We want a robot vacuum that also mops, for people in flats with hard floors and low rugs. We sell only through our own web shop, about 100,000 a year, so each one travels as a single parcel and has to survive an 80 cm drop in its carton. It must get under furniture that stands 90 mm off the floor. Keep it within 360 mm wide and 400 mm long with the mopping gear fitted, and under 2.5 kg dry. I need 80 minutes of normal cleaning per charge at about 0.3 m/s, a fan rated at 1,800 Pa, and room for 400 ml of dirt and 150 ml of water. It has to cross 10 mm door sills, stay off the stairs and touch furniture gently. No camera: our customers won't have one at home.

Returns worry me most. They come from hair, tired batteries and puddles. So hair must come out of the floor inlet without tools, the battery must be changeable with an ordinary cross-head screwdriver, and a full robot left standing must not flood the floor.

It has to work with our existing charger and dock. The charger gives 12 V, 1 A through a 5.5 x 2.1 mm barrel plug. The dock has two sprung contacts 60 mm apart that press up from below, 41 mm behind the robot's nose, with plus on the robot's left, and an infrared beacon. We'll certify to IEC 60335-2-2, and the battery needs UN 38.3. The maker is a contract manufacturer of small appliances with its own toolroom, plastics hall, circuit board line and final assembly. It has regular suppliers for castings, sheet metal, machined and turned parts, wire goods, rubber, profiles, textiles, packaging, motors and cells.

**Design reasoning**

**What fits under 90 mm**

At the brief's limits the robot weighs 2.5 kg, plus about 0.3 kg of dirt and water, so I design for 28 N. The worst wheel load is the whole robot landing on one wheel off a sill. I double the weight for that and take 55 N.

The 10 mm sill sets the wheel. To roll up a step, a wheel of radius r needs grip of √(r² − (r − h)²)/(r − h). A 50 mm wheel needs 1.33 and a 65 mm wheel needs 1.04, so I take 65 mm with a lugged TPU tyre. The cover over that wheel tops out at 69 mm, which puts the lid at 76 mm and the bumper's crest at 78 mm.

That also settles navigation. Without a camera, the choice is a laser turret or a gyroscope with wheel encoders. A turret of some 20 mm would stand at 96 mm, and the lid can't come down to make room. I use the gyroscope, and accept that the robot drifts over a long run and finds its dock by infrared.

The body is round, so that it can turn on the spot. The front holds a stack: battery from 13 to 35 mm above the floor, main board at 44 and key board at 63. The roller lies just ahead of the wheel axis, the bin sits between the wheels, and the blower is behind.

I first think of putting the water inside too. The bin's box is about 159 x 59 x 53 mm, or 500 ml. The filter takes 70 ml of that and the nose over the roller adds 90, which leaves about 520 ml. Taking out 150 ml of water and a dividing wall would leave less than 370, short of the 400. So the tank slides on from behind, as a flat tray under the belly and a crescent round the rear. The tray gives about 60 ml and the crescent about 140. The price is length: 359 mm overall, with the soft strip round the tank's tail.

**Driving and not getting stuck**

Rigid wheels would lift off as soon as the belly, 10 mm up, rests on a sill. Each wheel therefore sits on a swinging gear case, 52.2 mm from pivot to axle, which drops 26 degrees, or 23 mm. A tension spring, stretched by 20 mm, pulls with an estimated 8.5 N at 24.2 mm above the pivot: 8.5 x 24.2 / 52.2 = 3.9 N at the wheel. Fully dropped, about 2.7 N is left; whether that drives the robot off a sill has to be worked out, and a stiffer spring fitted if not.

The motor lies on the pivot and drives through three stages of 12 and 46 teeth, 56:1. The wheel then turns at 90 rpm, which is 0.31 m/s. A 2.5 W motor through gears of about 73% efficiency gives 0.19 N m there, and I rate the drive at 0.12. That is 3.7 N of pull per wheel, a quarter of the weight for the pair. Climbing 10 mm with half the weight, 14 N, on the wheel takes 14 x 23.5 = 329 N mm, within the 0.4 N m peak. At that peak the last mesh carries 0.4 / 0.0138 = 29 N. Over a 4.5 mm face at module 0.6, with a form factor near 0.3, that is 36 MPa, which acetal and PA6 stand for short peaks. The motor's pinion and the axle's gear are PA6, the two double gears between them are acetal, and the axle runs in two sintered bronze bushes.

The 16 mm caster roller is too small to climb a 10 mm edge by itself. Its fork has rounded legs that act as skids, the guard has two ramps on each side, the brush hubs are domed, and the tank's sole rises at 25 degrees. The bumper's lower edge is 15.5 mm up in front and 13 at the sides.

Three infrared sensors look down. The front one is 27 mm ahead of the caster's contact. Braking from 0.3 m/s at 3 m/s² takes 15 mm, so there is some room for reaction time.

The bumper floats on four posts with 4 mm of travel. Two light springs are squeezed by 7 mm at 0.16 N/mm, 2.2 N together, and two microswitches report the hit. Infrared sensors behind dark windows see most obstacles first.

**Dirt, air and water**

A roller with two rubber blades and two bristle strips turns at 700 rpm. The 6 W motor drives it by a 4:1 belt and a 2.5:1 gear pair; the belt lets the motor sit 45.6 mm from the roller. The two side brushes run at 170 rpm through 31:1.

I considered a floating roller head. I fix it instead, because then the bin seals straight onto the roller housing with one foam gasket. The blades reach only 1.5 mm past the floor, so pick-up in deep joints will be weaker.

Air goes from the roller through a flap into the bin, through the filter, a duct and a bought 18 W blower, and out of the rear grille. A bulkhead keeps the exhaust away from the electronics.

For water, a pump would need either electrical contacts on the wet, removable tank or a water coupling to it. I use three felt wicks that touch the pad, and an air valve that opens at 4 mbar. A full tank has 28 mm of head, or 2.8 mbar, so the water's own weight can't open the valve. Flow then depends on how dry the pad is, and the user can't adjust it.

**Power and wiring**

Eighty minutes at an average of 24 W takes 32 Wh. Four 18650 cells of 2.2 Ah, as two in series and two in parallel, would give 7.4 V x 4.4 Ah = 32.6 Wh, and ageing would soon take them below 80 minutes. I take 3.0 Ah cells of the same size: 7.4 V x 6.0 Ah = 44 Wh. They cost more and take longer to charge. Two in series charge to 8.4 V, which a 12 V adapter can supply; three would need 12.6 V.

Each unit has its own lead to the main board. Plug families differ between signals and power, so no motor plug fits a signal socket. Combs on the wheel covers hold the rim leads, and the leads to the wheel arms and bumper have slack.

**Making it 100,000 times**

At this number nearly every plastic piece is injection moulded. Most housings are ABS with 2 mm walls, 1 degree of draft on walls and 0.6 on ribs. The chassis and battery hatch are flame-retardant ABS V0. The grille needs one slide; the bumper needs three outside for its slots and one inside. The roller core and blades have a constant section, so they are extruded and cut. Pins and axles are cold headed, gaskets and the tank's rubber strip die cut, and the dock contacts stamped from brass.

Assembly builds up from the chassis: caster, floor sensors and bumper strip, then brush gearboxes, wheel arms, roller drive, duct, blower and main board. The upper shell arrives with its bin, lid and keys, and six screws from below close it. The bumper, battery, roller, guard, brushes and tank follow.

For service, two spring tabs free the guard and the roller drops out. Two screws open the battery hatch, and one holds each side brush.

**The check**

- Height 78 mm, width 322 (326 over the brush tips), length 359, against 90, 360 and 400: met.
- Mass: about 2.2 kg estimated; to be weighed.
- 80 minutes: to be tested. An average of 24 W gives 111 minutes on paper, and still 89 when the cells have aged to 80% of their capacity. At full suction the robot draws 4.3 A and lasts about 84 minutes on new cells.
- 0.3 m/s: met at 7.4 V, with 0.31. With the pack down to 6 V it is about 0.25, so the motor's winding must be chosen for that voltage.
- 1,800 Pa: met as the blower's rating; suction at the floor will be lower and is to be tested.
- Dirt: about 520 ml of empty space against 400, met; how full it gets before the filter chokes is to be tested. Water: about 200 ml against 150, met.
- Sills: to be tested. The torque is there, but grip of 1.04 relies on the lugs hooking the edge, as plain TPU grips less. If they slip, the tyre needs deeper lugs.
- Low rugs: open. Nothing lifts the wet pad, so it would wet them. It needs a lift, or the buyer's answer on whether the tank may come off first.
- Stairs: to be tested going forward. There is no sensor behind, so the controller lets the robot reverse only over floor it has just crossed.
- Gentle touch: to be tested. The bumper covers only the front half, and the tank's tail swings at 194 mm from the wheel axis, 29 mm wider than the nose. Bare, it is hard and would knock furniture close beside it, so a soft rubber strip 3 mm thick goes round it, from 4 mm above the floor to just under the tank's upper edge. It is to be tested at turning speed. In front, braking from 0.3 m/s takes 15 mm and the bumper gives 4, of which 1.75 pass before it reaches its switches' levers, so the controller must first slow the robot to under 0.1 m/s by infrared. For what the sensors miss, the bumper needs more travel or a soft face.
- No camera, hair without tools, battery by screwdriver: met.
- No flooding: to be tested with a soaked pad.
- Dock and plug: sizes met, with the pads 60 mm apart, 41 mm behind the nose and plus on the left. Homing on the beacon is to be tested.
- Parcel drop: to be tested. At 50 g the 200 g battery pushes on its hatch with 98 N, or 49 N on each screw. At the neck of its ears, 9 mm wide, 2 mm thick and 5.25 mm from the screw, that makes 49 x 5.25 / 6 = 43 MPa, about the yield point. The carton's insert therefore needs a block under the hatch that carries it; the insert isn't in the model yet.
- IEC 60335-2-2 and UN 38.3: to be tested; the pack is bought with its protection board and fuse.

design.py (build123d, millimetres) builds the pieces and their assembly, and ends with product, the parts list, where each made piece names the folder of its shop programs. Its other words: bodies: what moves as one, the first standing still; joins: how the copies of a body hold; joints: a tree, each at 0 in the pose drawn; stops: copies that meet at the end of a range; couples: gears, screws, belts and cables; followers: pushed along until they touch; rolls: how it runs on the floor; springs: their two ends; cables: drawn only; order: each copy with the way it comes from, and how far; show: about six seconds of the product at work; along: threaded on before the wire is fixed; limbs: a latch, tab or flap that bends as part of its piece; yearly: how many are made in a year; spec: the ratings, loads, sizes and flows of such a product; drives: what moves each axis; tools: tool points with their payload. Part 1 of 4:

FILE: design.py
"""Robot vacuum and mop, 320 mm. +y is forward, +x its right; the origin lies on the floor under its centre."""

from functools import cache
from math import acos, atan2, cos, degrees, hypot, pi, radians, sin, tan

from build123d import *


ADD, CUT, KEEP = Mode.ADD, Mode.SUBTRACT, Mode.INTERSECT
SIDES = (1, -1)  # right, left


def polar(r, angle, centre=(0, 0)):
    return (centre[0] + r * cos(radians(angle)), centre[1] + r * sin(radians(angle)))


def both(*spots):
    """Spots of the right side, followed by their twins on the left."""
    return [(side * x, y) for side in SIDES for x, y in spots]


# Mouldings and screws
WALL, THIN, RIB = 2, 1.6, 1.4
DRAFT, FINE = 1, 0.6  # degrees: walls; ribs, bosses and deep skirts
PLAY, PRESS = 0.2, 0.06  # on a diameter
BOSS, PILOT, CLEAR = 6, 2.3, 3.2  # for 2.9 thread-forming screws
SMALL_BOSS, SMALL_PILOT, SMALL_CLEAR = 4.8, 1.7, 2.5  # for 2.2 thread-forming screws
PIN_D, PIN_PRESS, PCB = 2, 0.02, 1.6
GEAR_PIN_L, HINGE_PIN_L, BRUSH_PIN_L, HANDLE_PIN_L = 18, 14, 12, 12
GASKET, GASKET_FREE = 2, 3  # foam as squeezed and as cut

# Body
BODY_R, NOSE_R, FLAT_R = 160, 150.5, 140
FLOOR_Z, LIP_Z, SEAM_Z, SHOULDER_Z, DECK_Z, TOP_Z = 10, 15.5, 18, 70, 73.5, 76
FLOOR_TOP, DECK_UNDER = FLOOR_Z + WALL, DECK_Z - WALL
LEAN = 0.5  # the side wall's draft over its height
RIM_R = (144.5, 150.6, 153.2)  # foot of the inner slope, both edges of the crest
RING_R, RING_Z = (143.5, 147, 148), 75.5  # bead between front panel and bumper
GAP_SLANT, REAR_END_Y, BUMPER_END_Y = 29, -2.3, 7.3
SKIRT_Y, SKIRT_Z = 13.5, 64  # the shell is open behind the bumper
SEAM_BEVEL = 0.4
TOWERS, TOWER_Z, TOWER_D = both((54, 73), (133, -54), (76, -122)), 52, 9.6

# Lid and front panel
DISC_R, SEAM_Y, SEAM_GAP = 142.8, 61, 0.8
DISC_UNDER = TOP_Z - WALL
DIMPLE_R, DIMPLE_Y, DIMPLE_RISE = 55, -145, 1.5
NOTCH_D, NOTCH_Y = 30, -134.5
HINGE_Y, HINGE_Z, HINGE_X, LID_OPEN = 54.5, 71, 92, 108
KNUCKLE_W, KNUCKLE_R, LUG_W = 9, 2.5, 5
TROUGH_Y, TROUGH_X, TROUGH_Z, LID_STOP_X = (50, 63.2), 135.2, 62.8, (20, 55, 86)  # room for the lid's edge
MAGNET_D, MAGNET_H, CATCH_AT, CATCH_Z = 6, 2, (-22, -132), 71.8
LID_PADS, PANEL_PADS = both((110, 20), (105, -70), (45, -125)), both(*((x, 67) for x in (12, 47, 82, 117)))
KEY_CUPS, PANEL_CUPS, CUP_Z = both((28, 100)), both((92, 84)), 66.3

# Keys
PILL_Y, PILL_L, PILL_W, KEY_PITCH = 100, 51, 18.5, 19.3
KEY_D, KEY_L, KEY_W, KEY_R, KEY_GAP, KEY_PROUD = 8, 18.5, 13.5, 5, 0.15, 0.3
LAMP_Y, LAMP_D = 69.3, 2.6
FLANGE_Z = DISC_UNDER - 1.2  # bezel and light guide lie in the deck
KEY_FRAME, KEY_ARM_Z, KEY_ARM_W, KEY_STEM_Z = (22, 26.5), (69, 70), 3, 66.2
KEY_BOARD, KEY_BOARD_Z, KEY_SOCKET = (-33, 33, LAMP_Y - 3, PILL_Y + 28), CUP_Z - 1.8 - PCB, (29, 80)

# Grille and charging socket
GRILLE_Z, GRILLE_H, GRILLE_TIP, GRILLE_CORNER, GRILLE_DEPTH = 43.5, 33, 34.6, 27.3, 0.4
OVAL, OVAL_STEP, OVAL_ROW, OVAL_COUNT, OVAL_OPEN, OVAL_DEPTH = (6.2, 3.2), 3.5, 4.3, 19, 23, 1.05
SOCKET_ANGLE, SOCKET_Z, SOCKET_HOLE = -44, 29, 6
PLATE_W, PLATE_TOP, PLATE_R = 13, 34, 159.6
PLATE_T, JACK_Z = 2.3, -1.2  # its thickness, and the socket's mouth behind its face
JACK, JACK_AXIS, JACK_PINS = (9, 11, 14.4), 6.5, (7.7, 13.7)  # DC-005 socket for a 5.5 x 2.1 barrel plug: its bore above the base, its pins behind the mouth

# Bumper
BUMPER_R, BUMPER_Y, BUMPER_TRAVEL, BUMPER_SWING = 161, 1.2, 4, 0.45
BUMPER_END = BUMPER_END_Y - BUMPER_Y - 0.5
BUMPER_Z, BUMPER_SHOULDER, BUMPER_TOP, BUMPER_CREST = 17.5, 71.5, 78, (151, 154)
SLOT_ANGLE, SLOT_Z, SLOT_L, SLOT_H, SLOT_BEVEL = 22, 47, 52, 13, 0.8
FRONT_SLOT_L, WINDOW_LAP = 120, 2.5
STRIP_Z, STRIP_R = 13, 154.5
SCOOP, SCOOP_ANGLES = 4, (19, 46)  # the strip's edge is bevelled where the brushes come out
SILL_Z, SILL_Y = 15.5, (126, 134)  # in front the strip rises to clear a sill of 15
BUMPER_BOSSES, BUMPER_BOSS_R, BUMPER_BOSS_Z = (16, 52, 128, 164), 156.8, 27
FRONT_GUIDE, END_GUIDE, GUIDE_D, TONGUE_Z = (65, 130.5), (143, 28.5), 5.8, 25
GUIDE_SPREAD, GUIDE_SLACK, GUIDE_HEAD = 45, 0.7, 12  # the slots fan out to either side, and the front ones are looser
RETURN_X, RETURN_Y, RETURN_Z = 54, (122, 140), 21.6
RETURN_D, RETURN_WIRE, RETURN_FREE = 6, 0.4, 25
BUMP_SWITCH, LEVER_GAP = (140.5, 15.2, 26), 1.75

# Infrared sensors
IR_BOARD, IR_HOLE_X, IR_PEG_X, IR_PLUG_X, IR_TUNNELS = (35, 9), 13.5, -8, -13.3, ((-6.6, -0.7), (0.7, 8.5))
HOOD, HOOD_DEPTH, HOOD_Z = (20, 7.4), 8, 22
CLIFFS = ((143.2, 90), (141.5, 27), (141.5, 153))  # radius, angle
SIDE_EYE_R, SIDE_BOARD, SIDE_HOLE_X, SIDE_PAIR, SIDE_RECEIVER = 150, (42, 12), 17.5, (-6.5, 0), (5.2, 0)
FRONT_EYE_R, EYE_BOARD, EYE_HOLE_X, EYE_PAIRS, RECEIVERS = 148.5, (68, 17), 30.5, [(x, -3.6) for x in (-20, 0, 20)], both((4.6, 3.6))
TUNNEL, RECEIVER_CELL, HOOD_WALL = (5.9, 4.6), (8, 7.4), 1.2

# Wheel modules
WHEEL_D, WHEEL_W, WHEEL_X, WHEEL_Y, RIM_D, TREADS = 65, 16, 119.5, -3, 56, 20
AXLE_Z = WHEEL_D / 2
MODULE, PINION_TEETH, GEAR_TEETH, SHIFT, BACKLASH = 0.6, 12, 46, 0.3, 0.1
STAGE = MODULE * (PINION_TEETH + GEAR_TEETH) / 2
ARM_L, ARM_X, ARM_DROP = 3 * STAGE, 90, 26
PIVOT_Y = WHEEL_Y + ARM_L
CASE_R, CASE_NOSE_R, CASE_H, SLEEVE_D, SLEEVE_L = 17, 15.5, 17, 28, 4
GEAR_FACE, GEAR_L, GEAR_LEVELS = 4, 9.3, (2.5, 7.3, 12.1)
CASE_SCREWS = ((-10, 0), (2.5 * STAGE, 15.3), (2.5 * STAGE, -15.3))
AXLE_D, AXLE_END_D, AXLE_SHOULDER, AXLE_L = 5, 4.5, 20.2, 33
BUSH_D, BUSH_L, BUSH_FLANGE = 8, 3, (10, 1)  # sintered bronze flanged bush 5 x 8 x 4
BUSH_SEAT, COLLAR = CASE_H - 0.3 + BUSH_L, (6, 3.65, 7.95)  # the outer bush's flange; the axle's collar: diameter, place, width
PIVOT_D, PIVOT_L, PIVOT_BOSS = 4, 14, 23
EYE_AT, STRIKER_AT, TAIL = (-6.3, 24.2), (-10.5, 23.5), (75, 17.4)  # along the arm, above it
LUG_R, TAIL_FOOT, LEDGE_Z, PIN_FLOOR = 2.8, 4, 13.4, 0.5
WELL_X, WELL_Y = (89.4, 109.8, 113.2, 129.4), (-37, -29, 36, 65.6)
CAP_SCREWS, CAP_TIES = ((98, -36.5), (137, -22), (122, 43.5), (81.5, 67)), ((0, 6.5), (-6.5, 0), (0, -6.5), (7, -2))
CAP_ROOF, CAP_ARCH = 50.5, (-0.5, 30.8, 36.5)
PULL_D, PULL_Y, PULL_WIRE, PULL_FREE = 6, (-6, PIVOT_Y - EYE_AT[0] - LUG_R), 0.7, 38.6  # close-wound; its hooks reach on over the anchor and into the eye
DROP_SWITCH, DROP_LEAD = (101.6, 45.95, 57.4), (111.5, 52, 55.5)

# Motors and switches
CAN_370, CAN_500, MOTOR_BOSS, MOTOR_HOLES = (24.4, 30.8), (32, 19.5), (6.4, 1.7), 17
SHAFT_D, SHAFT_FLAT, PINION_Z = 2, 0.6, 2.2
SWITCH, SWITCH_HOLES, SWITCH_HOLE_Y, LEVER_X, LEVER_TIP = (12.8, 6.5, 5.8), 6.5, -4.5, -4.6, (7, 3.2)
ROCKER_AT, ROCKER_Z, ROCKER_CUT = (108, -53), 15.5, (19.2, 12.9)

# Side brushes
BRUSH_AT, BRUSH_R, BRUSH_ANGLE, BRUSH_ARMS = (93, 86), 70, 5, 3
TUFT, TUFT_ROOT, TUFT_Z, TUFT_HELD, DROOP = (4, 3), 5, 9.8, 9, 15  # free, the bristles reach 9 past the floor, which bends them
HUB_D, HUB_SOLE, HUB_Z, HUB_RIM_Z, HUB_NOTCH, SQUARE = 30, 15, (5.5, 8.7, 12.1), 9.8, 13.4, 5
BRUSH_MODULE, BRUSH_PINION, BRUSH_TEETH = 0.5, 10, 56
BRUSH_STAGE = BRUSH_MODULE * (BRUSH_PINION + BRUSH_TEETH) / 2
BOX_ANGLE, BOX_R, BOX_Z, BOX_EARS = 150, 16.8, (14, 24.2, 26), ((-20.2, 0), (20, 20.2), (20, -20.2))
BRUSH_LEVELS, SHANK_D, NOSE_D, NOSE_Z = (16, 20.6, 23.6), 7, 11, 12.7
BRUSH_PIN_Z = BOX_Z[2] - BRUSH_PIN_L - 0.4

# Roller: blades and bristles reach 1.5 past the floor and bend on it
ROLLER_Y, ROLLER_Z, ROLLER_R, ROLLER_HALF, CORE_D, CORE_BORE = 9, 17, 18.5, 60.5, 20, 7
T_SLOT = (6.2, 8.2, 4.2, 2.2)  # floor and roof radius, width, neck
CHAMBER_R, CHAMBER_X, MOUTH = 19.5, 64, (-34, 34, -7.5, 6)
HOUSING_TOP = ROLLER_Z + CHAMBER_R + WALL
HOUSING_SCREWS, HOUSING_PEGS, HOUSING_BOSS_Z = both((68.2, -4.6), (48, 32.8)), both((57, 32.8)), 22
ROLLER_TEETH, BIG_PULLEY, SMALL_PULLEY, BELT_L, BELT_W, DRIVE_ANGLE = 30, 48, 12, 142, 4, 55
ROLLER_GEAR_X, PULLEY_X, PULLEY_END, ROLLER_SEAT = 70.7, 76.7, 81.7, (4.2, 1.5)
MESH_ANGLE = 108  # the pinion stands behind the roller's crown: its teeth push the bush against the housing, not down on the clip-in guard
MOTOR_REACH = 45.6  # from the roller's axis, for the GT2 belt of 71 teeth
ROLLER_STAGE = MODULE * (PINION_TEETH + ROLLER_TEETH) / 2
PULLEY_AT = polar(ROLLER_STAGE, MESH_ANGLE, (ROLLER_Y, ROLLER_Z))
MOTOR_PLATE_AT, ROLLER_MOTOR_AT = (polar(r, DRIVE_ANGLE, (ROLLER_Y, ROLLER_Z)) for r in (ROLLER_STAGE, MOTOR_REACH))
GUARD_Z, GUARD_X, GUARD_Y, SCRAPER_Y, SCRAPER = (5.4, 7), 86, (-11.8, 33.5), -10.15, (124, 8.2, 1)
TOE_X, TOE_Y, TAB_X, TAB_Y, TAB_TOP, TAB_BARB = (74, 82), GUARD_Y[0] - 0.5, (63, 75), GUARD_Y[1] + 7.1, 21, 0.8  # the guard's toes and spring tabs, and the edges that they hook on
SKID_X, SKID_Y = (58, 80), (42, 51)  # ramps that lift the guard over a sill and shield its tabs
HEADED_PIN = (3, 17, 6, 1.5)  # shank, length, head, head height

# Caster, battery and contacts
CASTER_Y, TRAIL, CASTER_D, CASTER_W, FORK_D, FORK_Z, STEM_Z = 121, 5, 16, 12, 29, (17, 25), 35
PACK, CELL_H, PACK_Y, BAY_Z = (74.5, 69, 22), 18.8, 69, 35.5
HATCH_SCREWS, SUNK_HEAD, SINK_D = both((44.5, PACK_Y)), (5.5, 1.7), 6.3  # heads and countersinks of ISO 7050, flush so that none catches on a sill
BAY_HOLE, BAY_WINDOW = (0, 55.5), (32, 37)  # the battery's socket hangs in it, with its latch toward the hatch
CONTACT, CONTACT_PAD, CONTACT_AT, CONTACT_T, CONTACT_LEG = (15, 20), 11.4, (30, 121), 0.4, (3.8, 3)

# Bin, fan and duct
BIN_X, BIN_Y, BIN_TOP, BIN_WALL, BIN_SLOPE = 82, (-79, -14), 67.2, 1.8, 4
BIN_NOSE_X, BIN_NOSE_Y, BIN_NOSE_Z = 59, 19, HOUSING_TOP + GASKET
WELL_GAP, SIDE_GAP, WELL_Z = 1, 2, 22
FIN_W, FIN_Y, FIN_Z, GROOVE_W = 2.8, -82.5, 33, 3.5  # one narrow guide, so that the bin can't wedge across its well
BIN_CATCH_W, BIN_CATCH_Z, BIN_BARB = 20, 50, 2
OUTLET, OUTLET_LAP = (-73, -27, 22, 56), 5
FILTER_X, FILTER_Z, FILTER_FRONT, FILTER_TAB = (-78, 12), (FLOOR_TOP + BIN_WALL, 62), -59, (24, 14, 2.2)
FLAP_PEGS, FLAP_RIBS, FLAP_T = both((22, 10.5)), both((30, 11.5)), 1
LATCH_Y, LATCH_Z, LATCH_W, LATCH_EYE, LATCH_CATCH = -50, 52, 14, (8, 3.5), 0.85
HANDLE_X, HANDLE_Y, HANDLE_Z, HANDLE_REACH, HANDLE_BAR = 55, -32, 71.7, 36, 8
FAN_AT, FAN_EARS, DUCT_Z, FAN_INLET = (18, -119), ((57, -118), (46, -91), (-25, -113)), 29, 32
DUCT_PLAN = ((-80, -83), (52, -83), (63, -100), (63, -122), (22, -137.5), (-20, -137.5), (-80, -108))
DUCT_FOOT, FAN_Z, FAN_H, IMPELLER_D, BLADES = FLOOR_TOP + GASKET, DUCT_Z + GASKET, 20, 58, 9
FOAM_T, FOAM_ANGLE, FOAM_Z = 3, 25, (21, 57)
BULKHEAD, BULKHEAD_Z, BULKHEAD_GAP = ((45, -142.2), (80, -131.6), (83.3, -135.2)), 30.6, (-18.6, 43.3)  # shuts the exhaust off from the inside; the blower fills its gap

# Main board
BOARD, BOARD_Z, BOARD_HOLES, BOARD_CORNER = (-46, 46, 60, 134), 44, both((33, 66), (41, 128)), 1.5
SIDE_ROW, FRONT_ROW, REAR_ROW = 42, 130, 66.5  # keyed JST sockets along its edges
SOCKETS = {
    "battery": (0, REAR_ROW + 3), "roller": (10.5, REAR_ROW), "power switch": (SIDE_ROW + 0.5, 78), "charger": (SIDE_ROW, 87.5), "fan": (-SIDE_ROW, 82),
    "front cliff": (-11.5, FRONT_ROW), "front eyes": (2.5, FRONT_ROW), "keys": (17.5, FRONT_ROW), "dock": (31.5, FRONT_ROW),
    **{f"{hand} {name}": (side * x, y) for hand, side in (("right", 1), ("left", -1)) for name, (x, y) in {
        "wheel": (22.5, REAR_ROW), "drop": (SIDE_ROW, 65), "bump": (SIDE_ROW, 95), "eye": (SIDE_ROW, 103.5), "cliff": (SIDE_ROW, 112.5), "brush": (SIDE_ROW, 120.3)}.items()},
}
RIM_LANES, LANE_Z, PLUG_Z, LOOP_Z = (134.5, 139, 143.5), 57, 60, 67.5  # where the leads run
COMB_Y, COMB_SLOT = (-32, 20), 3.1  # combs on the wheel caps hold them

# Water tank
TANK_R, TANK_X, WING_Y, WING_R = (161, 182), 136, -97, 3
BULGE_R, BULGE_Y = 52, -142
TANK_Z, TANK_TOP, WING_Z, RAMP_X, TANK_EDGE = 1.5, 33, 13.5, (92, 130), 3.5
PLUG, PLUG_Y, RECESS, RECESS_DEPTH = (40, 17), -177.5, (46, 22), 2.5
FILLER_X, FILLER_D, TETHER_X, TETHER_D = 5, 12, -13, 3
TRAY_X, TRAY_Y, TRAY_TOP, WELD_RIDGE = 95, -83, 9.7, 0.4
KNEE_Y, SOLE_SLOPE, SOLE_TIP, HEM = -80, 25, (9.4, 9.8), 11  # pad and sole rise to the belly as one ramp
RAIL_Y, RAIL_W, RAIL_Z = (-108, -72), 4, (FLOOR_TOP + PLAY, FLOOR_TOP + PLAY + THIN)
FLARE, WINDOW_R = (3, 8, 1.5), 155  # the rails' mouths: sideways, along and down; their windows end at this radius
CLIP_X, CLIP_Y, CLIP_ROOT, CLIP_T, CLIP_BARB, CLIP_PAD_X = 110.5, -89.5, -115.5, 2.2, 1.8, 128  # square catches, which two fingers squeeze free
DRIP_X, DRIP_Y, DRIP_D, WICK, WICK_PROUD = (-45, 0, 45), -92, 3, (3.4, 3), 0.3
PLUG_SQUEEZE, VENT_D, VALVE = 0.3, 1, (6.4, 1, 5)  # the duckbill valve: flange, its thickness, bill
PAD_T, PAD_INSET, HEM_R = TANK_Z, 2, 1.5
TAPE, TAPE_AT, HEM_TAPES = (84, 10, 0.8), both((48, -135)), (-88, 0, 88)
TANK_STRIP = (3, 4)  # soft rubber round the tail: its thickness, and the height of its lower edge


# ---------------------------------------------------------------- sketches and features


def rect(x0, x1, y0, y1, r=0):
    with BuildSketch() as s:
        with Locations(((x0 + x1) / 2, (y0 + y1) / 2)):
            Rectangle(abs(x1 - x0), abs(y1 - y0))
        if r:
            fillet(s.vertices(), r)
    return s.sketch


def pad(length, width, r=0, at=(0, 0)):
    return rect(at[0] - length / 2, at[0] + length / 2, at[1] - width / 2, at[1] + width / 2, r)


def outline(points, r=0):
    with BuildSketch() as s:
        Polygon(*points, align=None)
        if r:
            fillet(s.vertices(), r)
    return s.sketch


def discs(d, *spots):
    with BuildSketch() as s:
        with Locations(*(spots or [(0, 0)])):
            Circle(d / 2)
    return s.sketch


def link(a, ra, b, rb):
    """Two circles and the tangents between them."""
    way = degrees(atan2(b[1] - a[1], b[0] - a[0]))
    spread = degrees(acos((ra - rb) / hypot(b[0] - a[0], b[1] - a[1])))
    with BuildSketch() as s:
        with BuildLine():
            ThreePointArc(polar(ra, way + spread, a), polar(ra, way + 180, a), polar(ra, way - spread, a))
            Line(polar(ra, way - spread, a), polar(rb, way - spread, b))
            ThreePointArc(polar(rb, way - spread, b), polar(rb, way, b), polar(rb, way + spread, b))
            Line(polar(rb, way + spread, b), polar(ra, way + spread, a))
        make_face()
    return s.sketch


def slot(length, width, at=(0, 0), angle=0):
    reach = (length - width) / 2
    return link(polar(-reach, angle, at), width / 2, polar(reach, angle, at), width / 2)


def sketch(*added, less=(), within=None):
    with BuildSketch() as s:
        add(added)
        for shape in less:
            add(shape, mode=CUT)
        if within:
            add(within, mode=KEEP)
    return s.sketch


def flatted(d, flat):
    """A round with one flat, for a drive."""
    return sketch(discs(d), less=[rect(flat, d, -d, d)])


def prism(shape, z0, z1, taper=0, mode=ADD, on=Plane.XY):
    """Extrudes a sketch from z0 to z1, drafted so that it narrows toward z1."""
    way = (0, 0, 1 if z1 > z0 else -1)
    with BuildPart() as p:
        extrude(Pos(0, 0, z0) * shape, abs(z1 - z0), dir=way)
    solids = p.solids()
    if taper:
        solids = [s.draft([f for f in s.faces() if f.bounding_box().size.Z > 0.01], Plane((0, 0, z0), z_dir=way), taper) for s in solids]
    return add([on * s for s in solids], mode=mode)


def posts(spots, d, z0, z1, mode=ADD, taper=FINE, on=Plane.XY):
    """Bosses or cored holes, d across at z1 and wider toward z0."""
    return prism(discs(d, *spots), z1, z0, -taper, mode, on)


def holes(spots, d, z0, z1, on=Plane.XY):
    return prism(discs(d, *spots), z0, z1, 0, CUT, on)


def bores(spots, d, z0, z1, middle):
    """Long cored holes: a land of 3 at their size, and draft toward both ends."""
    holes(spots, d, middle - 1.5, middle + 1.5)
    for land, end in ((middle - 1.5, z0), (middle + 1.5, z1)):
        if (end - middle) / (land - middle) > 1:
            posts(spots, d, end, land, CUT)


def mouths(spots, d, z, way, depth=0.3):
    """Lead-in chamfers on holes that start at z and run that way."""
    prism(discs(d + 2 * depth, *spots), z, z + way * (depth + 0.1), 45, CUT)


def turned(profile, mode=ADD, at=(0, 0)):
    """Revolves a profile of (radius, height) points about an upright axis."""
    with BuildPart() as p:
        revolve(Plane.XZ * outline(profile), Axis.Z)
    return add(Pos(*at) * Rot(0, 0, 90) * p.part, mode=mode)


@cache
def gear_outline(module, teeth, shift):
    """Involute teeth of 20 degrees, the first on +x; the larger wheel of a pair carries the backlash."""
    pitch, pressure = module * teeth / 2, radians(20)
    base, tip, root = pitch * cos(pressure), pitch + module * (0.9 + shift), pitch - module * (1.2 - shift)
    thick = module * (pi / 2 + 2 * shift * tan(pressure)) - BACKLASH * (shift < 0)
    involute = lambda a: tan(a) - a
    half = lambda r: degrees(thick / 2 / pitch + involute(pressure) - involute(acos(min(base / r, 1))))
    start = base if base > root + 0.1 else max(root, base + 0.001)
    root = min(root, start) if base > root + 0.1 else start
    flank = (start, (start + tip) / 2, tip)
    edges = []
    for k in range(teeth):
        at, following = k * 360 / teeth, (k + 1) * 360 / teeth
        for way in SIDES:
            edges.append(Edge.make_three_point_arc(*(polar(r, at + way * half(r)) for r in flank)))
            if root < start:
                edges.append(Edge.make_line(polar(root, at + way * half(root)), polar(start, at + way * half(start))))
        edges.append(Edge.make_line(polar(tip, at - half(tip)), polar(tip, at + half(tip))))
        edges.append(Edge.make_line(polar(root, at + half(root)), polar(root, following - half(root))))
    return sketch(Face(Wire(edges)))


def meshing(angle, teeth, way, next_teeth):
    """The angle at which a gear meshes with one that stands at angle, seen from that one along way."""
    return way + 180 + 180 / next_teeth - (angle - way) * teeth / next_teeth


def radial(angle, z=0, centre=(0, 0)):
    """An upright plane whose normal points outward at that angle."""
    return Plane((*centre, z), x_dir=(*polar(1, angle + 90), 0), z_dir=(*polar(1, angle), 0))


# ---------------------------------------------------------------- upper shell, lid and keys


def behind(y):
    """All that lies behind the slanted end gaps, which cross the rim at y."""
    inner, outer, slope = 130, 175, tan(radians(GAP_SLANT))
    half = [(outer, -outer), (outer, y - (outer - BODY_R) * slope), (inner, y + (BODY_R - inner) * slope)]
    return outline(half + [(-x, v) for x, v in reversed(half)])


@cache
def shell_body(inset=0):
    """The upper shell's outside, or the surface that lies inset within it."""
    foot, deck, top = SEAM_Z - inset, DECK_Z - inset, TOP_Z - inset
    with BuildPart() as p:
        turned([(0, foot), (BODY_R - inset, foot), (BODY_R - LEAN - inset, SHOULDER_Z - 0.4 * inset), (RIM_R[2] - 0.4 * inset, top),
                (RIM_R[1] + 0.2 * inset, top), (RIM_R[0] + 0.2 * inset, deck), (0, deck)])
        prism(behind(REAR_END_Y - inset), foot, BUMPER_TOP, FINE, KEEP)
        turned([(0, foot), (NOSE_R - inset, foot), (NOSE_R - LEAN - inset, SHOULDER_Z + 1 - 0.4 * inset), (RING_R[1] - 0.4 * inset, deck), (0, deck)])
    return p.part


def bin_outline(grow, wider=0):
    """The bin at its rim: a box between the wheels and a nose over the roller."""
    box, nose = BIN_X + grow + wider, BIN_NOSE_X + grow + wider
    half = [(box, BIN_Y[0] - grow), (box, BIN_Y[1] + grow), (nose, BIN_Y[1] + grow), (nose, BIN_NOSE_Y + grow)]
    return outline(half + [(-x, y) for x, y in reversed(half)])


def well_outline(grow):
    """The same with wider gaps at the sides, and room for the cover's two latches."""
    wider = SIDE_GAP - WELL_GAP
    return sketch(bin_outline(grow, wider), pad(2 * (BIN_X + wider + WALL + grow), LATCH_W + 2 * grow, at=(0, LATCH_Y)))


def groove_outline(grow):
    """The groove for the bin's fin."""
    return rect(-GROOVE_W / 2 - grow, GROOVE_W / 2 + grow, FIN_Y - 0.3 - grow, BIN_Y[0] + 1)


def catch_window(y0):
    return rect(-BIN_CATCH_W / 2, BIN_CATCH_W / 2, y0, BIN_NOSE_Y + 7)


def catch_slots(mode):
    """They free the bin's catch from the well's front wall."""
    slots = (rect(side * (BIN_CATCH_W / 2 - 0.4), side * (BIN_CATCH_W / 2 + 1.6), BIN_NOSE_Y - 4, BIN_NOSE_Y + 7) for side in SIDES)
    prism(sketch(*slots), TOP_Z, BIN_CATCH_Z, FINE, mode)


def bulkhead_outline():
    corners = [(-x, y) for x, y in reversed(BULKHEAD)] + list(BULKHEAD)
    return sketch(*(link(a, WALL / 2, b, WALL / 2) for a, b in zip(corners, corners[1:])))


def trough_outline(grow):
    half = [(TROUGH_X + grow, TROUGH_Y[0] - grow), (TROUGH_X + grow, TROUGH_Y[1] - 2.2 + grow / 2), (TROUGH_X - 3 + grow / 2, TROUGH_Y[1] + grow)]
    return outline(half + [(-x, y) for x, y in reversed(half)])


@cache
def well_reliefs():
    """Notches in the shell's walls: over the roller, for the duct and for the socket plate."""
    with BuildPart() as p:
        prism(rect(-GUARD_X + 9, GUARD_X - 9, BIN_Y[1] - 3, BIN_NOSE_Y + 6), FLOOR_Z, HOUSING_TOP + PLAY, FINE)
        prism(rect(OUTLET[0] - 8.5, OUTLET[1] + 8.5, BIN_Y[0] - 6, BIN_Y[0] + 6), FLOOR_Z, OUTLET[3] + 8.5, FINE)
        prism(pad(6, PLATE_W + 0.5, at=(BODY_R, 0)), SEAM_Z - 1, PLATE_TOP + 0.1, FINE, on=Plane.XY.rotated((0, 0, SOCKET_ANGLE)))
    return p.part


def grille_cut(shape, depth):
    """The part of a sketch on the rear wall that lies less than depth under its face."""
    with BuildPart() as p:
        prism(shape, RIM_R[0] - 20, BODY_R + 1, on=Plane.XZ)
        add(shell_body(depth), mode=CUT)
    return p.part


def ovals(is_open):
    """Seven staggered rows; the outer rows and the ends are blind."""
    with BuildSketch() as s:
        for row in range(-3, 4):
            count = OVAL_COUNT - abs(row)
            for angle in ((k - (count - 1) / 2) * OVAL_STEP for k in range(count)):
                if (abs(row) < 3 and abs(angle) < OVAL_OPEN) == is_open:
                    with Locations((BODY_R * sin(radians(angle)), GRILLE_Z + row * OVAL_ROW)):
                        Ellipse(OVAL[0] / 2 * cos(radians(angle)), OVAL[1] / 2)
    return s.sketch


def hinge_slots(side, upward):
    """The pin's way through a knuckle: two cradles open upward and a strap between them, open downward."""
    third, bore = KNUCKLE_W / 3, PIN_D + PLAY
    shape = link((HINGE_Y, HINGE_Z), bore / 2, (HINGE_Y, HINGE_Z + (4 if upward else -4)), bore / 2 + 0.1)
    with BuildPart() as p:
        for k in (0, 2) if upward else (1,):
            prism(shape, side * (HINGE_X + k * third), side * (HINGE_X + (k + 1) * third), on=Plane.YZ)
    return p.part


@cache
def make_upper_shell():
    with BuildPart() as p:
        add(shell_body())
        add(shell_body(WALL), mode=CUT)
        prism(rect(-BODY_R, BODY_R, SKIRT_Y, BODY_R), FLOOR_Z, SKIRT_Z, FINE, CUT)
        turned([(BODY_R - SEAM_BEVEL, SEAM_Z), (BODY_R + SEAM_BEVEL, SEAM_Z), (BODY_R + SEAM_BEVEL, SEAM_Z + 2 * SEAM_BEVEL)], CUT)
        with BuildPart():  # bead round the front panel
            turned([(RING_R[0], DECK_Z - 1), (RING_R[2] + 0.1, DECK_Z - 1), (RING_R[2], RING_Z), (RING_R[1], RING_Z), (RING_R[0], DECK_Z)])
            prism(behind(BUMPER_END_Y), DECK_UNDER, TOP_Z, 0, CUT)
        # finger notch
        prism(discs(NOTCH_D + 2 * WALL, (0, NOTCH_Y)), DECK_UNDER, DECK_Z)
        prism(discs(NOTCH_D, (0, NOTCH_Y)), DECK_Z, TOP_Z + 1, -20, CUT)
        # bin well
        prism(well_outline(WELL_GAP + WALL), DECK_UNDER, WELL_Z, DRAFT)
        prism(groove_outline(WALL), DECK_UNDER, FIN_Z - 0.5 - WALL, FINE)
        prism(well_outline(WELL_GAP), DECK_Z, FLOOR_Z, DRAFT, CUT)
        prism(groove_outline(0), DECK_Z, FIN_Z - 0.5, FINE, CUT)
        prism(groove_outline(WALL - 0.2), DECK_Z, DECK_UNDER, 45, CUT)
        add(well_reliefs(), mode=CUT)
        # spring catch over the bin's front edge; a thumb pushes it forward
        foot, barb, face = HOUSING_TOP + PLAY, BIN_TOP + BIN_WALL + 0.05, BIN_NOSE_Y + PLAY
        prism(catch_window(BIN_NOSE_Y - 4), FLOOR_Z, TOP_Z, 0, CUT)
        catch = [(face + 0.35, foot), (face, barb), (BIN_NOSE_Y - BIN_BARB, barb), (BIN_NOSE_Y - BIN_BARB, barb + 0.7), (face + 0.6, DECK_Z), (face + THIN, DECK_Z), (face + THIN + 0.45, foot)]
        prism(outline(catch), -BIN_CATCH_W / 2, BIN_CATCH_W / 2, on=Plane.YZ)
        catch_slots(CUT)
        # trough, hinge knuckles and stops for the lid
        prism(trough_outline(WALL), DECK_UNDER, TROUGH_Z - WALL, DRAFT)
        prism(trough_outline(0), TROUGH_Z, TOP_Z, -DRAFT, CUT)
        reach = HINGE_Y + (SEAM_Y - SEAM_GAP / 2 - HINGE_Y) * cos(radians(LID_OPEN)) + (DISC_UNDER - HINGE_Z) * sin(radians(LID_OPEN))
        for side in SIDES:
            prism(sketch(*(rect(side * x - 1, side * x + 1, TROUGH_Y[0] - 1, reach) for x in LID_STOP_X)), TROUGH_Z, TROUGH_Z + 2.6)
            prism(rect(side * (HINGE_X - 1), side * (HINGE_X + 33), TROUGH_Y[0], TROUGH_Y[1] - 3), TROUGH_Z - 3, TROUGH_Z + 0.01, 0, CUT)
            knuckle = sketch(discs(2 * KNUCKLE_R, (HINGE_Y, HINGE_Z)), rect(TROUGH_Y[0] - 1, HINGE_Y, HINGE_Z - KNUCKLE_R, DECK_Z))
            prism(knuckle, side * HINGE_X, side * (HINGE_X + KNUCKLE_W), on=Plane.YZ)
            add([hinge_slots(side, True), hinge_slots(side, False)], mode=CUT)
        prism(discs(5, *LID_PADS, *PANEL_PADS), DECK_Z, DISC_UNDER)
        posts([CATCH_AT], MAGNET_D + 7, DECK_UNDER, CATCH_Z - MAGNET_H - 2, taper=DRAFT)
        holes([CATCH_AT], MAGNET_D + 3.6, CATCH_Z - PLAY, TOP_Z)
        holes([CATCH_AT], MAGNET_D + 0.1, CATCH_Z - PLAY - MAGNET_H, TOP_Z)
        # screw bosses, cups for the front panel and seats for the keys
        posts(TOWERS, BOSS, DECK_UNDER + 1.2, TOWER_Z)
        posts(TOWERS, PILOT, TOWER_Z, DECK_UNDER - 1, CUT)
        cups = KEY_CUPS + PANEL_CUPS
        posts(cups, SMALL_BOSS + 3.6, DECK_UNDER, KEY_BOARD_Z + PCB, taper=DRAFT)
        posts(cups, SMALL_BOSS + 0.3, TOP_Z, CUP_Z, CUT, DRAFT)
        holes(cups, SMALL_CLEAR, KEY_BOARD_Z, CUP_Z)
        prism(sketch(slot(PILL_L + 4, PILL_W + 4, (0, PILL_Y), 90), discs(LAMP_D + 3, (0, LAMP_Y))), FLANGE_Z, TOP_Z, 0, CUT)
        prism(slot(PILL_L - 1, PILL_W - 1, (0, PILL_Y), 90), DECK_UNDER - 1, TOP_Z, 0, CUT)
        holes([(0, LAMP_Y)], LAMP_D + 0.4, DECK_UNDER - 1, TOP_Z)
        # exhaust grille
        tip, corner = (BODY_R * sin(radians(a)) for a in (GRILLE_TIP, GRILLE_CORNER))
        half = [(corner, GRILLE_Z - GRILLE_H / 2), (tip, GRILLE_Z), (corner, GRILLE_Z + GRILLE_H / 2)]
        add(grille_cut(outline(half + [(-x, z) for x, z in reversed(half)], 4), GRILLE_DEPTH), mode=CUT)
        add(grille_cut(ovals(False), OVAL_DEPTH), mode=CUT)
        prism(ovals(True), RIM_R[0] - 4, BODY_R + 1, 0, CUT, Plane.XZ)
        with BuildPart():  # upper half of the exhaust's bulkhead
            prism(bulkhead_outline(), TOP_Z, BULKHEAD_Z + PLAY, FINE)
            prism(rect(*BULKHEAD_GAP, -BODY_R, 0), FAN_Z + FAN_H + 0.3, BULKHEAD_Z, -FINE, CUT)
            add(shell_body(WALL / 2), mode=KEEP)
    return p.part


def top_disc():
    turned([(0, DISC_UNDER), (DISC_R, DISC_UNDER), (DISC_R, TOP_Z - SEAM_BEVEL), (DISC_R - SEAM_BEVEL, TOP_Z), (0, TOP_Z)])


def dimple(top):
    """The low dome over the finger notch."""
    with BuildPart() as p:
        with Locations((0, DIMPLE_Y, top + DIMPLE_RISE - DIMPLE_R)):
            Sphere(DIMPLE_R, rotation=(0, 90, 0))
        prism(discs(2 * DISC_R), DISC_UNDER, BUMPER_TOP, 0, KEEP)
    return p.part


@cache
def make_lid():
    lug = link((HINGE_Y, HINGE_Z), KNUCKLE_R + 0.2, (HINGE_Y, DISC_UNDER + 1), KNUCKLE_R + 1)
    with BuildPart() as p:
        top_disc()
        add(dimple(TOP_Z))
        add(dimple(DISC_UNDER), mode=CUT)
        prism(rect(-BODY_R, BODY_R, SEAM_Y - SEAM_GAP / 2, BODY_R), DECK_Z, BUMPER_TOP, 0, CUT)
        for side in SIDES:  # hinge lugs and the magnet's seat
            x = HINGE_X + KNUCKLE_W + PLAY
            prism(sketch(lug, within=rect(0, SEAM_Y, 0, DISC_UNDER)), side * x, side * (x + LUG_W), on=Plane.YZ)
        holes([(HINGE_Y, HINGE_Z)], PIN_D - PIN_PRESS, -BODY_R, BODY_R, Plane.YZ)
        prism(sketch(discs(MAGNET_D + 2.8, CATCH_AT), less=[discs(MAGNET_D + 0.1, CATCH_AT)]), DISC_UNDER, DISC_UNDER - MAGNET_H)
    return p.part


@cache
def make_front_panel():
    edge = SEAM_Y + SEAM_GAP / 2
    with BuildPart() as p:
        top_disc()
        prism(outline([(-BODY_R, DECK_Z), (edge + 1.7, DECK_Z), (edge, DISC_UNDER + 1.1), (edge, BUMPER_TOP), (-BODY_R, BUMPER_TOP)]), -BODY_R, BODY_R, 0, CUT, Plane.YZ)
        prism(slot(PILL_L + 0.4, PILL_W + 0.4, (0, PILL_Y), 90), DECK_Z, BUMPER_TOP, 0, CUT)
        holes([(0, LAMP_Y)], LAMP_D + PLAY, DECK_Z, BUMPER_TOP)
        posts(KEY_CUPS + PANEL_CUPS, SMALL_BOSS, DISC_UNDER, CUP_Z)
        posts(KEY_CUPS + PANEL_CUPS, SMALL_PILOT, CUP_Z, DISC_UNDER + 0.6, CUT)
    return p.part


def key_outlines(grow):
    return sketch(pad(KEY_W + 2 * grow, KEY_L + 2 * grow, KEY_R + grow), discs(KEY_D + 2 * grow, (0, KEY_PITCH), (0, -KEY_PITCH)))


@cache
def make_key_bezel():
    with BuildPart() as p:
        prism(slot(PILL_L, PILL_W, angle=90), DISC_UNDER, TOP_Z)
        chamfer(p.edges().group_by(Axis.Z)[-1], 0.3)
        prism(slot(PILL_L + 3.6, PILL_W + 3.6, angle=90), FLANGE_Z, DISC_UNDER)
        prism(key_outlines(0), TOP_Z, FLANGE_Z, -FINE, CUT)
    return p.part


@cache
def make_key_set():
    """Three hollow keys on spring arms in one frame."""
    keys, (half_x, half_y), foot = [(0, k * KEY_PITCH) for k in (-1, 0, 1)], KEY_FRAME, KEY_BOARD_Z + PCB
    with BuildPart() as p:
        prism(key_outlines(-KEY_GAP), KEY_ARM_Z[0], TOP_Z + KEY_PROUD, FINE)
        chamfer(p.edges().group_by(Axis.Z)[-1], 0.4)
        prism(key_outlines(-KEY_GAP - 1.3), KEY_ARM_Z[0], TOP_Z - 1.4, FINE, CUT)  # hollows, stems, arms and frame
        posts(keys, 2.2, TOP_Z - 1, KEY_STEM_Z)
        frame = sketch(pad(2 * half_x, 2 * half_y, 3), less=[pad(2 * half_x - 2 * THIN, 2 * half_y - 2 * THIN, 3 - THIN)])
        prism(frame, KEY_ARM_Z[0], foot, FINE)
        prism(frame, KEY_ARM_Z[0], DECK_UNDER)
        for (_, y), width in zip(keys, (KEY_D, KEY_W, KEY_D)):
            prism(rect(1 - half_x, 1.1 - width / 2, y - KEY_ARM_W / 2, y + KEY_ARM_W / 2), *KEY_ARM_Z)
    return p.part


@cache
def make_light_guide():
    with BuildPart() as p:
        prism(discs(LAMP_D + 2.6), FLANGE_Z, DISC_UNDER)
        prism(discs(LAMP_D), DISC_UNDER, TOP_Z)
        prism(discs(LAMP_D + PLAY), FLANGE_Z, KEY_STEM_Z, DRAFT)
    return p.part


def jack_outline(grow, r=0):
    """The socket's front block, round its bore."""
    return rect(-JACK[0] / 2 - grow, JACK[0] / 2 + grow, -JACK_AXIS - grow, JACK[1] - JACK_AXIS + grow, r)


@cache
def make_socket_plate():
    """Along z, outward from its face; the sleeve behind it holds the socket and ends short of its pins."""
    top, bottom, back = PLATE_TOP - SOCKET_Z, SEAM_Z + 0.1 - SOCKET_Z, JACK_Z - JACK_PINS[0] + 2
    with BuildPart() as p:
        prism(rect(-PLATE_W / 2, PLATE_W / 2, bottom, top), -PLATE_T, 0)
        prism(rect(-PLATE_W / 2 - 2, PLATE_W / 2 + 2, SEAM_Z + 2.7 - SOCKET_Z, top + 2), -PLATE_T, -PLATE_T - 1.2)
        prism(jack_outline(1.5, 1), -PLATE_T - 1.2, back, DRAFT)
        prism(jack_outline(-PRESS / 2), JACK_Z, back, -FINE, CUT)
        holes([(0, 0)], SOCKET_HOLE, JACK_Z, 0)
    return p.part


# ---------------------------------------------------------------- bumper (about its own centre)


@cache
def bumper_body(inset=0):
    crest = BUMPER_TOP - inset
    with BuildPart() as p:
        turned([(0, BUMPER_Z - inset), (BUMPER_R - inset, BUMPER_Z - inset), (BUMPER_R - 0.55 - inset, BUMPER_SHOULDER - 0.4 * inset),
                (BUMPER_CREST[1] - 0.4 * inset, crest - 0.15 * inset), (BUMPER_CREST[0], crest + 0.1 * inset), (0, crest + 0.1 * inset)])
    return p.part


def bumper_plane(angle):
    return radial(angle, SLOT_Z)


def side_slot(grow):
    """A sensor slot, seen from the side."""
    return slot(SLOT_L * cos(radians(SLOT_ANGLE)) + 2 * grow, SLOT_H + 2 * grow, (polar(BUMPER_R - WALL, SLOT_ANGLE)[1], SLOT_Z))


BUMPER_SCREWS = [polar(BUMPER_BOSS_R, angle) for angle in BUMPER_BOSSES]
WINDOWS = ((SLOT_ANGLE, SLOT_L), (180 - SLOT_ANGLE, SLOT_L), (90, FRONT_SLOT_L))

@cache
def make_bumper():
    with BuildPart() as p:
        add(bumper_body())
        add(bumper_body(WALL), mode=CUT)
        with BuildPart():  # flanges that close its ends
            prism(sketch(behind(BUMPER_END + WALL + 1.2), less=[discs(2 * (NOSE_R + BUMPER_TRAVEL) - 0.6)]), BUMPER_TOP, BUMPER_BOSS_Z + 1, FINE)
            add(bumper_body(WALL / 2), mode=KEEP)
        holes([(0, 0)], 2 * BUMPER_CREST[0], BUMPER_SHOULDER, BUMPER_TOP + 1)
        turned([(BUMPER_R - SEAM_BEVEL, BUMPER_Z), (BUMPER_R + SEAM_BEVEL, BUMPER_Z), (BUMPER_R + SEAM_BEVEL, BUMPER_Z + 2 * SEAM_BEVEL)], CUT)
        prism(behind(BUMPER_END), BUMPER_Z, BUMPER_TOP + 1, -FINE, CUT)
        for side in SIDES:
            prism(side_slot(0.2), side * BUMPER_R, side * (FLAT_R - 10), DRAFT, CUT, Plane.YZ)
        skin = p.faces().sort_by(SortBy.AREA)[-1]
        chamfer([edge for wire in skin.inner_wires() for edge in wire.edges()], SLOT_BEVEL)
        prism(slot(FRONT_SLOT_L, SLOT_H), BUMPER_R, RIM_R[0], 2, CUT, bumper_plane(90))
        for angle in BUMPER_BOSSES:
            boss = sketch(discs(SMALL_BOSS, (BUMPER_BOSS_R, 0)), rect(BUMPER_BOSS_R, BUMPER_R - 1, -SMALL_BOSS / 2, SMALL_BOSS / 2))
            prism(boss, BUMPER_BOSS_Z, BUMPER_Z, FINE, on=Plane.XY.rotated((0, 0, angle)))
        posts(BUMPER_SCREWS, SMALL_PILOT, BUMPER_Z, BUMPER_BOSS_Z, CUT)
    return p.part


def tongue_outlines():
    """The strip's four tongues, which ride on posts of the chassis; a gusset ties each front one to its screw.

    The end ones are slanted behind, so that a blow on one flank works that side's switch and not the other's.
    """
    (fx, fy), (ex, ey), reach = FRONT_GUIDE, END_GUIDE, GUIDE_D / 2 + 2.7
    bx, by = BUMPER_SCREWS[1]
    rear, inner, front = fy - reach - BUMPER_Y, ex - reach - 2.2, ey + reach + BUMPER_TRAVEL - BUMPER_Y - 0.3
    edge = lambda x: (x, BUMP_SWITCH[1] + LEVER_TIP[1] + LEVER_GAP - BUMPER_Y - (x - BUMP_SWITCH[0] - LEVER_TIP[0]) * tan(radians(GUIDE_SPREAD / 2)))
    gusset, end = [(fx, rear), (bx - 3.3, by - 2), (bx - 3.3, STRIP_R), (fx, STRIP_R)], [edge(inner), edge(BUMPER_R), (BUMPER_R, front), (inner, front)]
    return sketch(*(shape for side in SIDES for shape in (
        rect(side * (RETURN_X - 5.5), side * (fx + reach), rear, STRIP_R, 2), outline([(side * x, y) for x, y in gusset]), outline([(side * x, y) for x, y in end], 2))))


def guide_slot(x, y, slack):
    """A fan in which a post floats: the springs centre it in the tip, and a blow drives it anywhere up to the arc."""
    tip = (x, y - slack)
    with BuildSketch() as s:
        add(outline([tip, polar(2 * BUMPER_TRAVEL, 90 - GUIDE_SPREAD, tip), polar(2 * BUMPER_TRAVEL, 90 + GUIDE_SPREAD, tip)]))
        add(discs(2 * BUMPER_TRAVEL, (x, y)), mode=KEEP)
        offset(amount=GUIDE_D / 2 + 0.01)
    return s.sketch


def over_brushes(profile, mode):
    """Revolves a profile of (radius, height) points along the strip's two scoops."""
    first, last = SCOOP_ANGLES
    with BuildPart() as p:
        revolve(Plane.XZ * outline(profile), Axis.Z, last - first)
    add([Rot(0, 0, start) * p.part for start in (first, 180 - last)], mode=mode)


def scoops(mode):
    over_brushes([(BUMPER_R - SCOOP, STRIP_Z), (BUMPER_R + 0.5, STRIP_Z), (BUMPER_R + 0.5, BUMPER_Z - 0.3)], mode)


def tongue_room(mode):
    turned([(0, STRIP_Z - 1), (STRIP_R + 0.1, STRIP_Z - 1), (STRIP_R - 0.1, TONGUE_Z), (0, TONGUE_Z)], mode)


def sill_relief(lift, mode):
    """All that lies under the strip's raised front."""
    side = [(SILL_Y[0], FLOOR_Z), (SILL_Y[0], STRIP_Z + lift), (SILL_Y[1], SILL_Z + lift), (2 * BODY_R, SILL_Z + lift), (2 * BODY_R, FLOOR_Z)]
    prism(outline(side), -2 * BODY_R, 2 * BODY_R, 0, mode, Plane.YZ)


@cache
def make_bumper_strip():
    sole = STRIP_Z + THIN
    with BuildPart() as p:
        turned([(STRIP_R, STRIP_Z), (BUMPER_R - 1, STRIP_Z), (BUMPER_R, STRIP_Z + 1), (BUMPER_R - 0.05, BUMPER_Z), (BUMPER_R - WALL, BUMPER_Z), (BUMPER_R - WALL, sole), (STRIP_R, sole)])
        prism(behind(BUMPER_END), STRIP_Z, BUMPER_Z, -FINE, CUT)
        with BuildPart():  # sole of the raised front
            turned([(STRIP_R, STRIP_Z), (BUMPER_R - 1, STRIP_Z), (BUMPER_R - 1, BUMPER_Z), (STRIP_R, BUMPER_Z)])
            sill_relief(THIN, KEEP)
        with BuildPart():  # tongues
            prism(tongue_outlines(), STRIP_Z, TONGUE_Z + WALL, FINE)
            prism(discs(2 * (STRIP_R + WALL)), STRIP_Z, TONGUE_Z + WALL, DRAFT, KEEP)
            tongue_room(CUT)
        over_brushes([(STRIP_R + WALL, sole - 0.3), (BUMPER_R - 1.5, sole - 0.3), (BUMPER_R - 1.5, BUMPER_Z - 0.3)], ADD)
        scoops(CUT)
        for guide, slack in ((FRONT_GUIDE, GUIDE_SLACK), (END_GUIDE, 0)):
            prism(sketch(*(guide_slot(x, y - BUMPER_Y, slack) for x, y in both(guide))), TONGUE_Z, TONGUE_Z + WALL, 0, CUT)
        for x, y in both((RETURN_X, RETURN_Y[1] - BUMPER_Y)):  # seats for the return springs
            half = RETURN_D / 2 + 0.3
            seat = sketch(rect(x - half - RIB, x + half + RIB, y - 3, y + THIN), less=[rect(x - half, x + half, y - 4, y)])
            prism(seat, RETURN_Z - RETURN_D / 2 + 0.2, TONGUE_Z, -FINE)
        prism(sketch(discs(SMALL_BOSS + 2.6, *BUMPER_SCREWS), within=discs(2 * BUMPER_R - 2)), STRIP_Z, BUMPER_Z, DRAFT)
        sill_relief(0, CUT)
        holes(BUMPER_SCREWS, SMALL_BOSS - 0.2, STRIP_Z, STRIP_Z + WALL)
        holes(BUMPER_SCREWS, SMALL_CLEAR, STRIP_Z, BUMPER_Z)
    return p.part


def window_skin(inset):
    """The bumper's inside, as a window on the +z side of it meets it."""
    return bumper_plane(0).location.inverse() * bumper_body(WALL + inset)


def window(length, eye_r, screws, pegs=()):
    """A dark pane behind a slot, along z from the bumper's axis, with seats for its sensor board."""
    with BuildPart() as p:
        prism(slot(length + 2 * WINDOW_LAP, SLOT_H + 2 * WINDOW_LAP), FLAT_R, BUMPER_R, -DRAFT)
        add(window_skin(0), mode=KEEP)
        add(window_skin(RIB), mode=CUT)
        with BuildPart():
            posts(list(screws) + list(pegs), SMALL_BOSS - 0.6, BUMPER_R, eye_r)
            add(window_skin(RIB / 2), mode=KEEP)
        posts(screws, SMALL_PILOT, eye_r, eye_r + 5.6, CUT)
        if pegs:
            prism(discs(1.6, *pegs), eye_r, eye_r - PCB)
    return p.part


@cache
def make_side_window():
    return window(SLOT_L, SIDE_EYE_R, [(SIDE_HOLE_X, 0)], [(-SIDE_HOLE_X, 0)])


@cache
def make_front_window():
    return window(FRONT_SLOT_L, FRONT_EYE_R, both((EYE_HOLE_X, 0)))


def pair_spots(x, y):
    """An infrared pair's emitter and detector."""
    return [(x + way * (TUNNEL[0] + HOOD_WALL) / 2, y) for way in (-1, 1)]


def hood_cells(pairs, receivers, grow):
    rooms = [(TUNNEL, at) for pair in pairs for at in pair_spots(*pair)] + [(RECEIVER_CELL, at) for at in receivers]
    return sketch(*(pad(length + 2 * grow, width + 2 * grow, at=at) for (length, width), at in rooms))


def hood(eye_r, hole_x, pairs, receivers):
    """Black tunnels from a sensor board to its pane, one for each emitter, detector and receiver; its ears lie round the pane's bosses."""
    bosses = both((hole_x, 0))
    with BuildPart() as p:
        prism(hood_cells(pairs, receivers, HOOD_WALL), eye_r, BUMPER_R, FINE)
        prism(slot(2 * hole_x + SMALL_BOSS + 2, SMALL_BOSS + 2), eye_r, eye_r + HOOD_WALL)
        add(window_skin(RIB + 0.02), mode=KEEP)
        holes(bosses, SMALL_BOSS - 0.3, eye_r, eye_r + HOOD_WALL)
        prism(hood_cells(pairs, receivers, 0), eye_r, BUMPER_R, FINE, CUT)
    return p.part


@cache
def make_side_hood():
    return hood(SIDE_EYE_R, SIDE_HOLE_X, [SIDE_PAIR], [SIDE_RECEIVER])


@cache
def make_front_hood():
    """A mask on the wall between the two receivers lets each see only its own side, and both see straight ahead."""
    (x, y), _ = RECEIVERS
    with BuildPart() as p:
        add(hood(FRONT_EYE_R, EYE_HOLE_X, EYE_PAIRS, RECEIVERS))
        with BuildPart():
            prism(pad(2 * x - 1.4, RECEIVER_CELL[1] + HOOD_WALL, at=(0, y)), FRONT_EYE_R + 7.5, BUMPER_R)
            add(window_skin(RIB + 0.02), mode=KEEP)
    return p.part


# ---------------------------------------------------------------- water tank


def tank_outline(inset, front):
    """The tank's outer edge from the line y = front backward."""
    x = TANK_X - inset
    with BuildSketch() as s:
        Circle(TANK_R[1] - inset)
        add(discs(2 * (BULGE_R - inset), (0, BULGE_Y)))
        add(rect(-x, x, -2 * BODY_R, front - inset), mode=KEEP)
        fillet([v for v in s.vertices() if abs(v.X) > x - 1 and v.Y < WING_Y - 10], 30 - inset)
        fillet([v for v in s.vertices() if 10 < abs(v.X) < BULGE_R], 12 + inset)
    return s.sketch


def tank_roof(inset):
    """The crescent from behind: level in the middle, falling in an S to the wing tips."""
    top, low, (x0, x1), far = TANK_TOP - inset, WING_Z - inset, (x - inset / 2 for x in RAMP_X), TANK_X + 5
    with BuildSketch() as s:
        with BuildLine():
            Line((-x0, top), (x0, top))
            Polyline((x1, low), (far, low), (far, 0), (-far, 0), (-far, low), (-x1, low))
            for side in SIDES:
                middle = (side * (x0 + x1) / 2, (top + low) / 2)
                TangentArc((side * x0, top), middle, tangent=(side, 0))
                TangentArc((side * x1, low), middle, tangent=(-side, 0))
        make_face()
    return s.sketch


def crescent_outline(inset):
    """The crescent in plan, with its wing tips rounded."""
    with BuildSketch() as s:
        add(tank_outline(inset, WING_Y))
        add(discs(2 * (TANK_R[0] + inset)), mode=CUT)
        fillet([v for v in s.vertices() if v.Y > WING_Y - inset - 0.1], WING_R - inset)
    return s.sketch


def tray_outline(inset):
    return sketch(rect(inset - TRAY_X, TRAY_X - inset, -2 * BODY_R, TRAY_Y - inset), within=discs(sum(TANK_R)))


@cache
def tank_body(inset=0):
    foot = TANK_Z + THIN - inset
    crescent = sketch(tank_outline(inset, WING_Y), less=[discs(2 * (TANK_R[0] + inset))])
    with BuildPart() as p:
        prism(crescent, foot, TANK_TOP + 1, DRAFT)
        prism(tank_roof(inset), 0, 2 * BODY_R, 0, KEEP, Plane.XZ)
        roof = [f for f in p.faces() if f.normal_at().Z > 0.3]
        sides = [f for f in p.faces() if abs(f.normal_at().Z) < 0.1 and hypot(*tuple(f.center())[:2]) > TANK_R[0] + inset + 2 and f.normal_at().Y < 0.5]
        fillet([e for f in sides for e in f.edges() if any(e in g.edges() for g in roof)], TANK_EDGE - inset)
        prism(sketch(rect(-BODY_R, BODY_R, WING_Y - 2 * WING_R - inset, 0), less=[crescent_outline(inset - 0.02)]), foot, TANK_TOP, -DRAFT, CUT)
        prism(slot(RECESS[0] + 2 * inset, RECESS[1] + 2 * inset, (0, PLUG_Y)), TANK_TOP - RECESS_DEPTH - inset, TANK_TOP + 1, -DRAFT, CUT)
        prism(tray_outline(inset), foot, TRAY_TOP - inset, DRAFT)
    return p.part


def mirrored(side, points):
    return outline([(side * x, y) for x, y in points])


@cache
def make_tank_top():
    foot, seat, roof = TANK_Z + THIN, TANK_TOP - RECESS_DEPTH, TRAY_TOP - THIN
    (rear, front), (low, high), web, edge = RAIL_Y, RAIL_Z, TRAY_X - THIN, TRAY_X + RAIL_W
    rail = [(web, TRAY_TOP - 0.5), (web + 0.1, high), (edge, high), (edge, low), (TRAY_X + 0.2, low), (TRAY_X + 0.05, foot), (TRAY_X - 1, foot), (TRAY_X - 1, TRAY_TOP - 0.5)]
    face, nose = CLIP_X + CLIP_T, TRAY_Y - PLAY
    head = [(CLIP_X, CLIP_Y), (face + CLIP_BARB, CLIP_Y), (face + CLIP_BARB, CLIP_Y + 0.8), (face - 0.7, nose), (CLIP_X, nose)]
    with BuildPart() as p:
        add(tank_body())
        for side in SIDES:  # catches: a spring arm, a barbed head and a finger pad
            arm = rect(side * CLIP_X, side * face, CLIP_ROOT - 2, CLIP_Y)
            finger = sketch(rect(side * face, side * CLIP_PAD_X, CLIP_Y - 3.2, CLIP_Y - 1.2), rect(side * (CLIP_PAD_X - WALL), side * CLIP_PAD_X, WING_Y + 1, nose - 2.2, 0.8))
            prism(sketch(arm, finger, mirrored(side, head)), foot, TRAY_TOP, FINE)
            prism(mirrored(side, head), foot, high, FINE)
        add(tank_body(THIN), mode=CUT)
        holes([(FILLER_X, PLUG_Y)], FILLER_D, seat - 3, TANK_TOP)
        holes([(TETHER_X, PLUG_Y)], TETHER_D, seat - 3, TANK_TOP)
        with BuildPart():  # rails with chamfered tips
            for side in SIDES:
                prism(mirrored(side, rail), -front, -rear, on=Plane.XZ)
                prism(mirrored(side, [(TRAY_X + 1, front), (edge, front), (edge, front - 5)]), low, high, 0, CUT)
            under = [(TRAY_Y - 0.3, 0), (TRAY_Y - 0.1, TRAY_TOP), (front - 4, TRAY_TOP), (front - 4, low), (front, low + 0.9), (front, 0)]
            prism(outline(under), -BODY_R, BODY_R, 0, CUT, Plane.YZ)
        posts([(x, DRIP_Y) for x in DRIP_X], 2, roof, TANK_Z - WICK_PROUD + WICK[1])  # stops for the wicks, and ribs under the tray's roof
        prism(sketch(*(pad(RIB, 24, at=(x, -112)) for x in (-55, 0, 55))), roof, foot, DRAFT)
    return p.part


def ramp(along, up=0):
    """A point (y, z) so far along the ramp from its knee, and so far above its face."""
    return polar(up, SOLE_SLOPE + 90, polar(along, SOLE_SLOPE, (KNEE_Y, 0)))


def ramp_at(z, up=0):
    return ramp((z - ramp(0, up)[1]) / sin(radians(SOLE_SLOPE)), up)


def sole_outline():
    with BuildSketch() as s:
        add(tank_outline(0, ramp_at(SOLE_TIP[0])[0]))
        fillet(s.vertices().group_by(Axis.Y)[-1], 14)
    return s.sketch


def sole_underside():
    """From the side: level, then a recess for the pad's hem and its tapes, then the bare ramp."""
    deep = PAD_T + 2 * TAPE[2]
    return [(-2 * BODY_R, TANK_Z), (ramp(0.3, deep)[0] - 0.2, TANK_Z), ramp(0.3, deep), ramp(HEM + 0.3, deep), ramp(HEM + 0.3), ramp_at(SOLE_TIP[0])]


def tape_outlines(grow):
    return sketch(*(pad(TAPE[0] + 2 * grow, TAPE[1] + 2 * grow, at=at) for at in TAPE_AT))
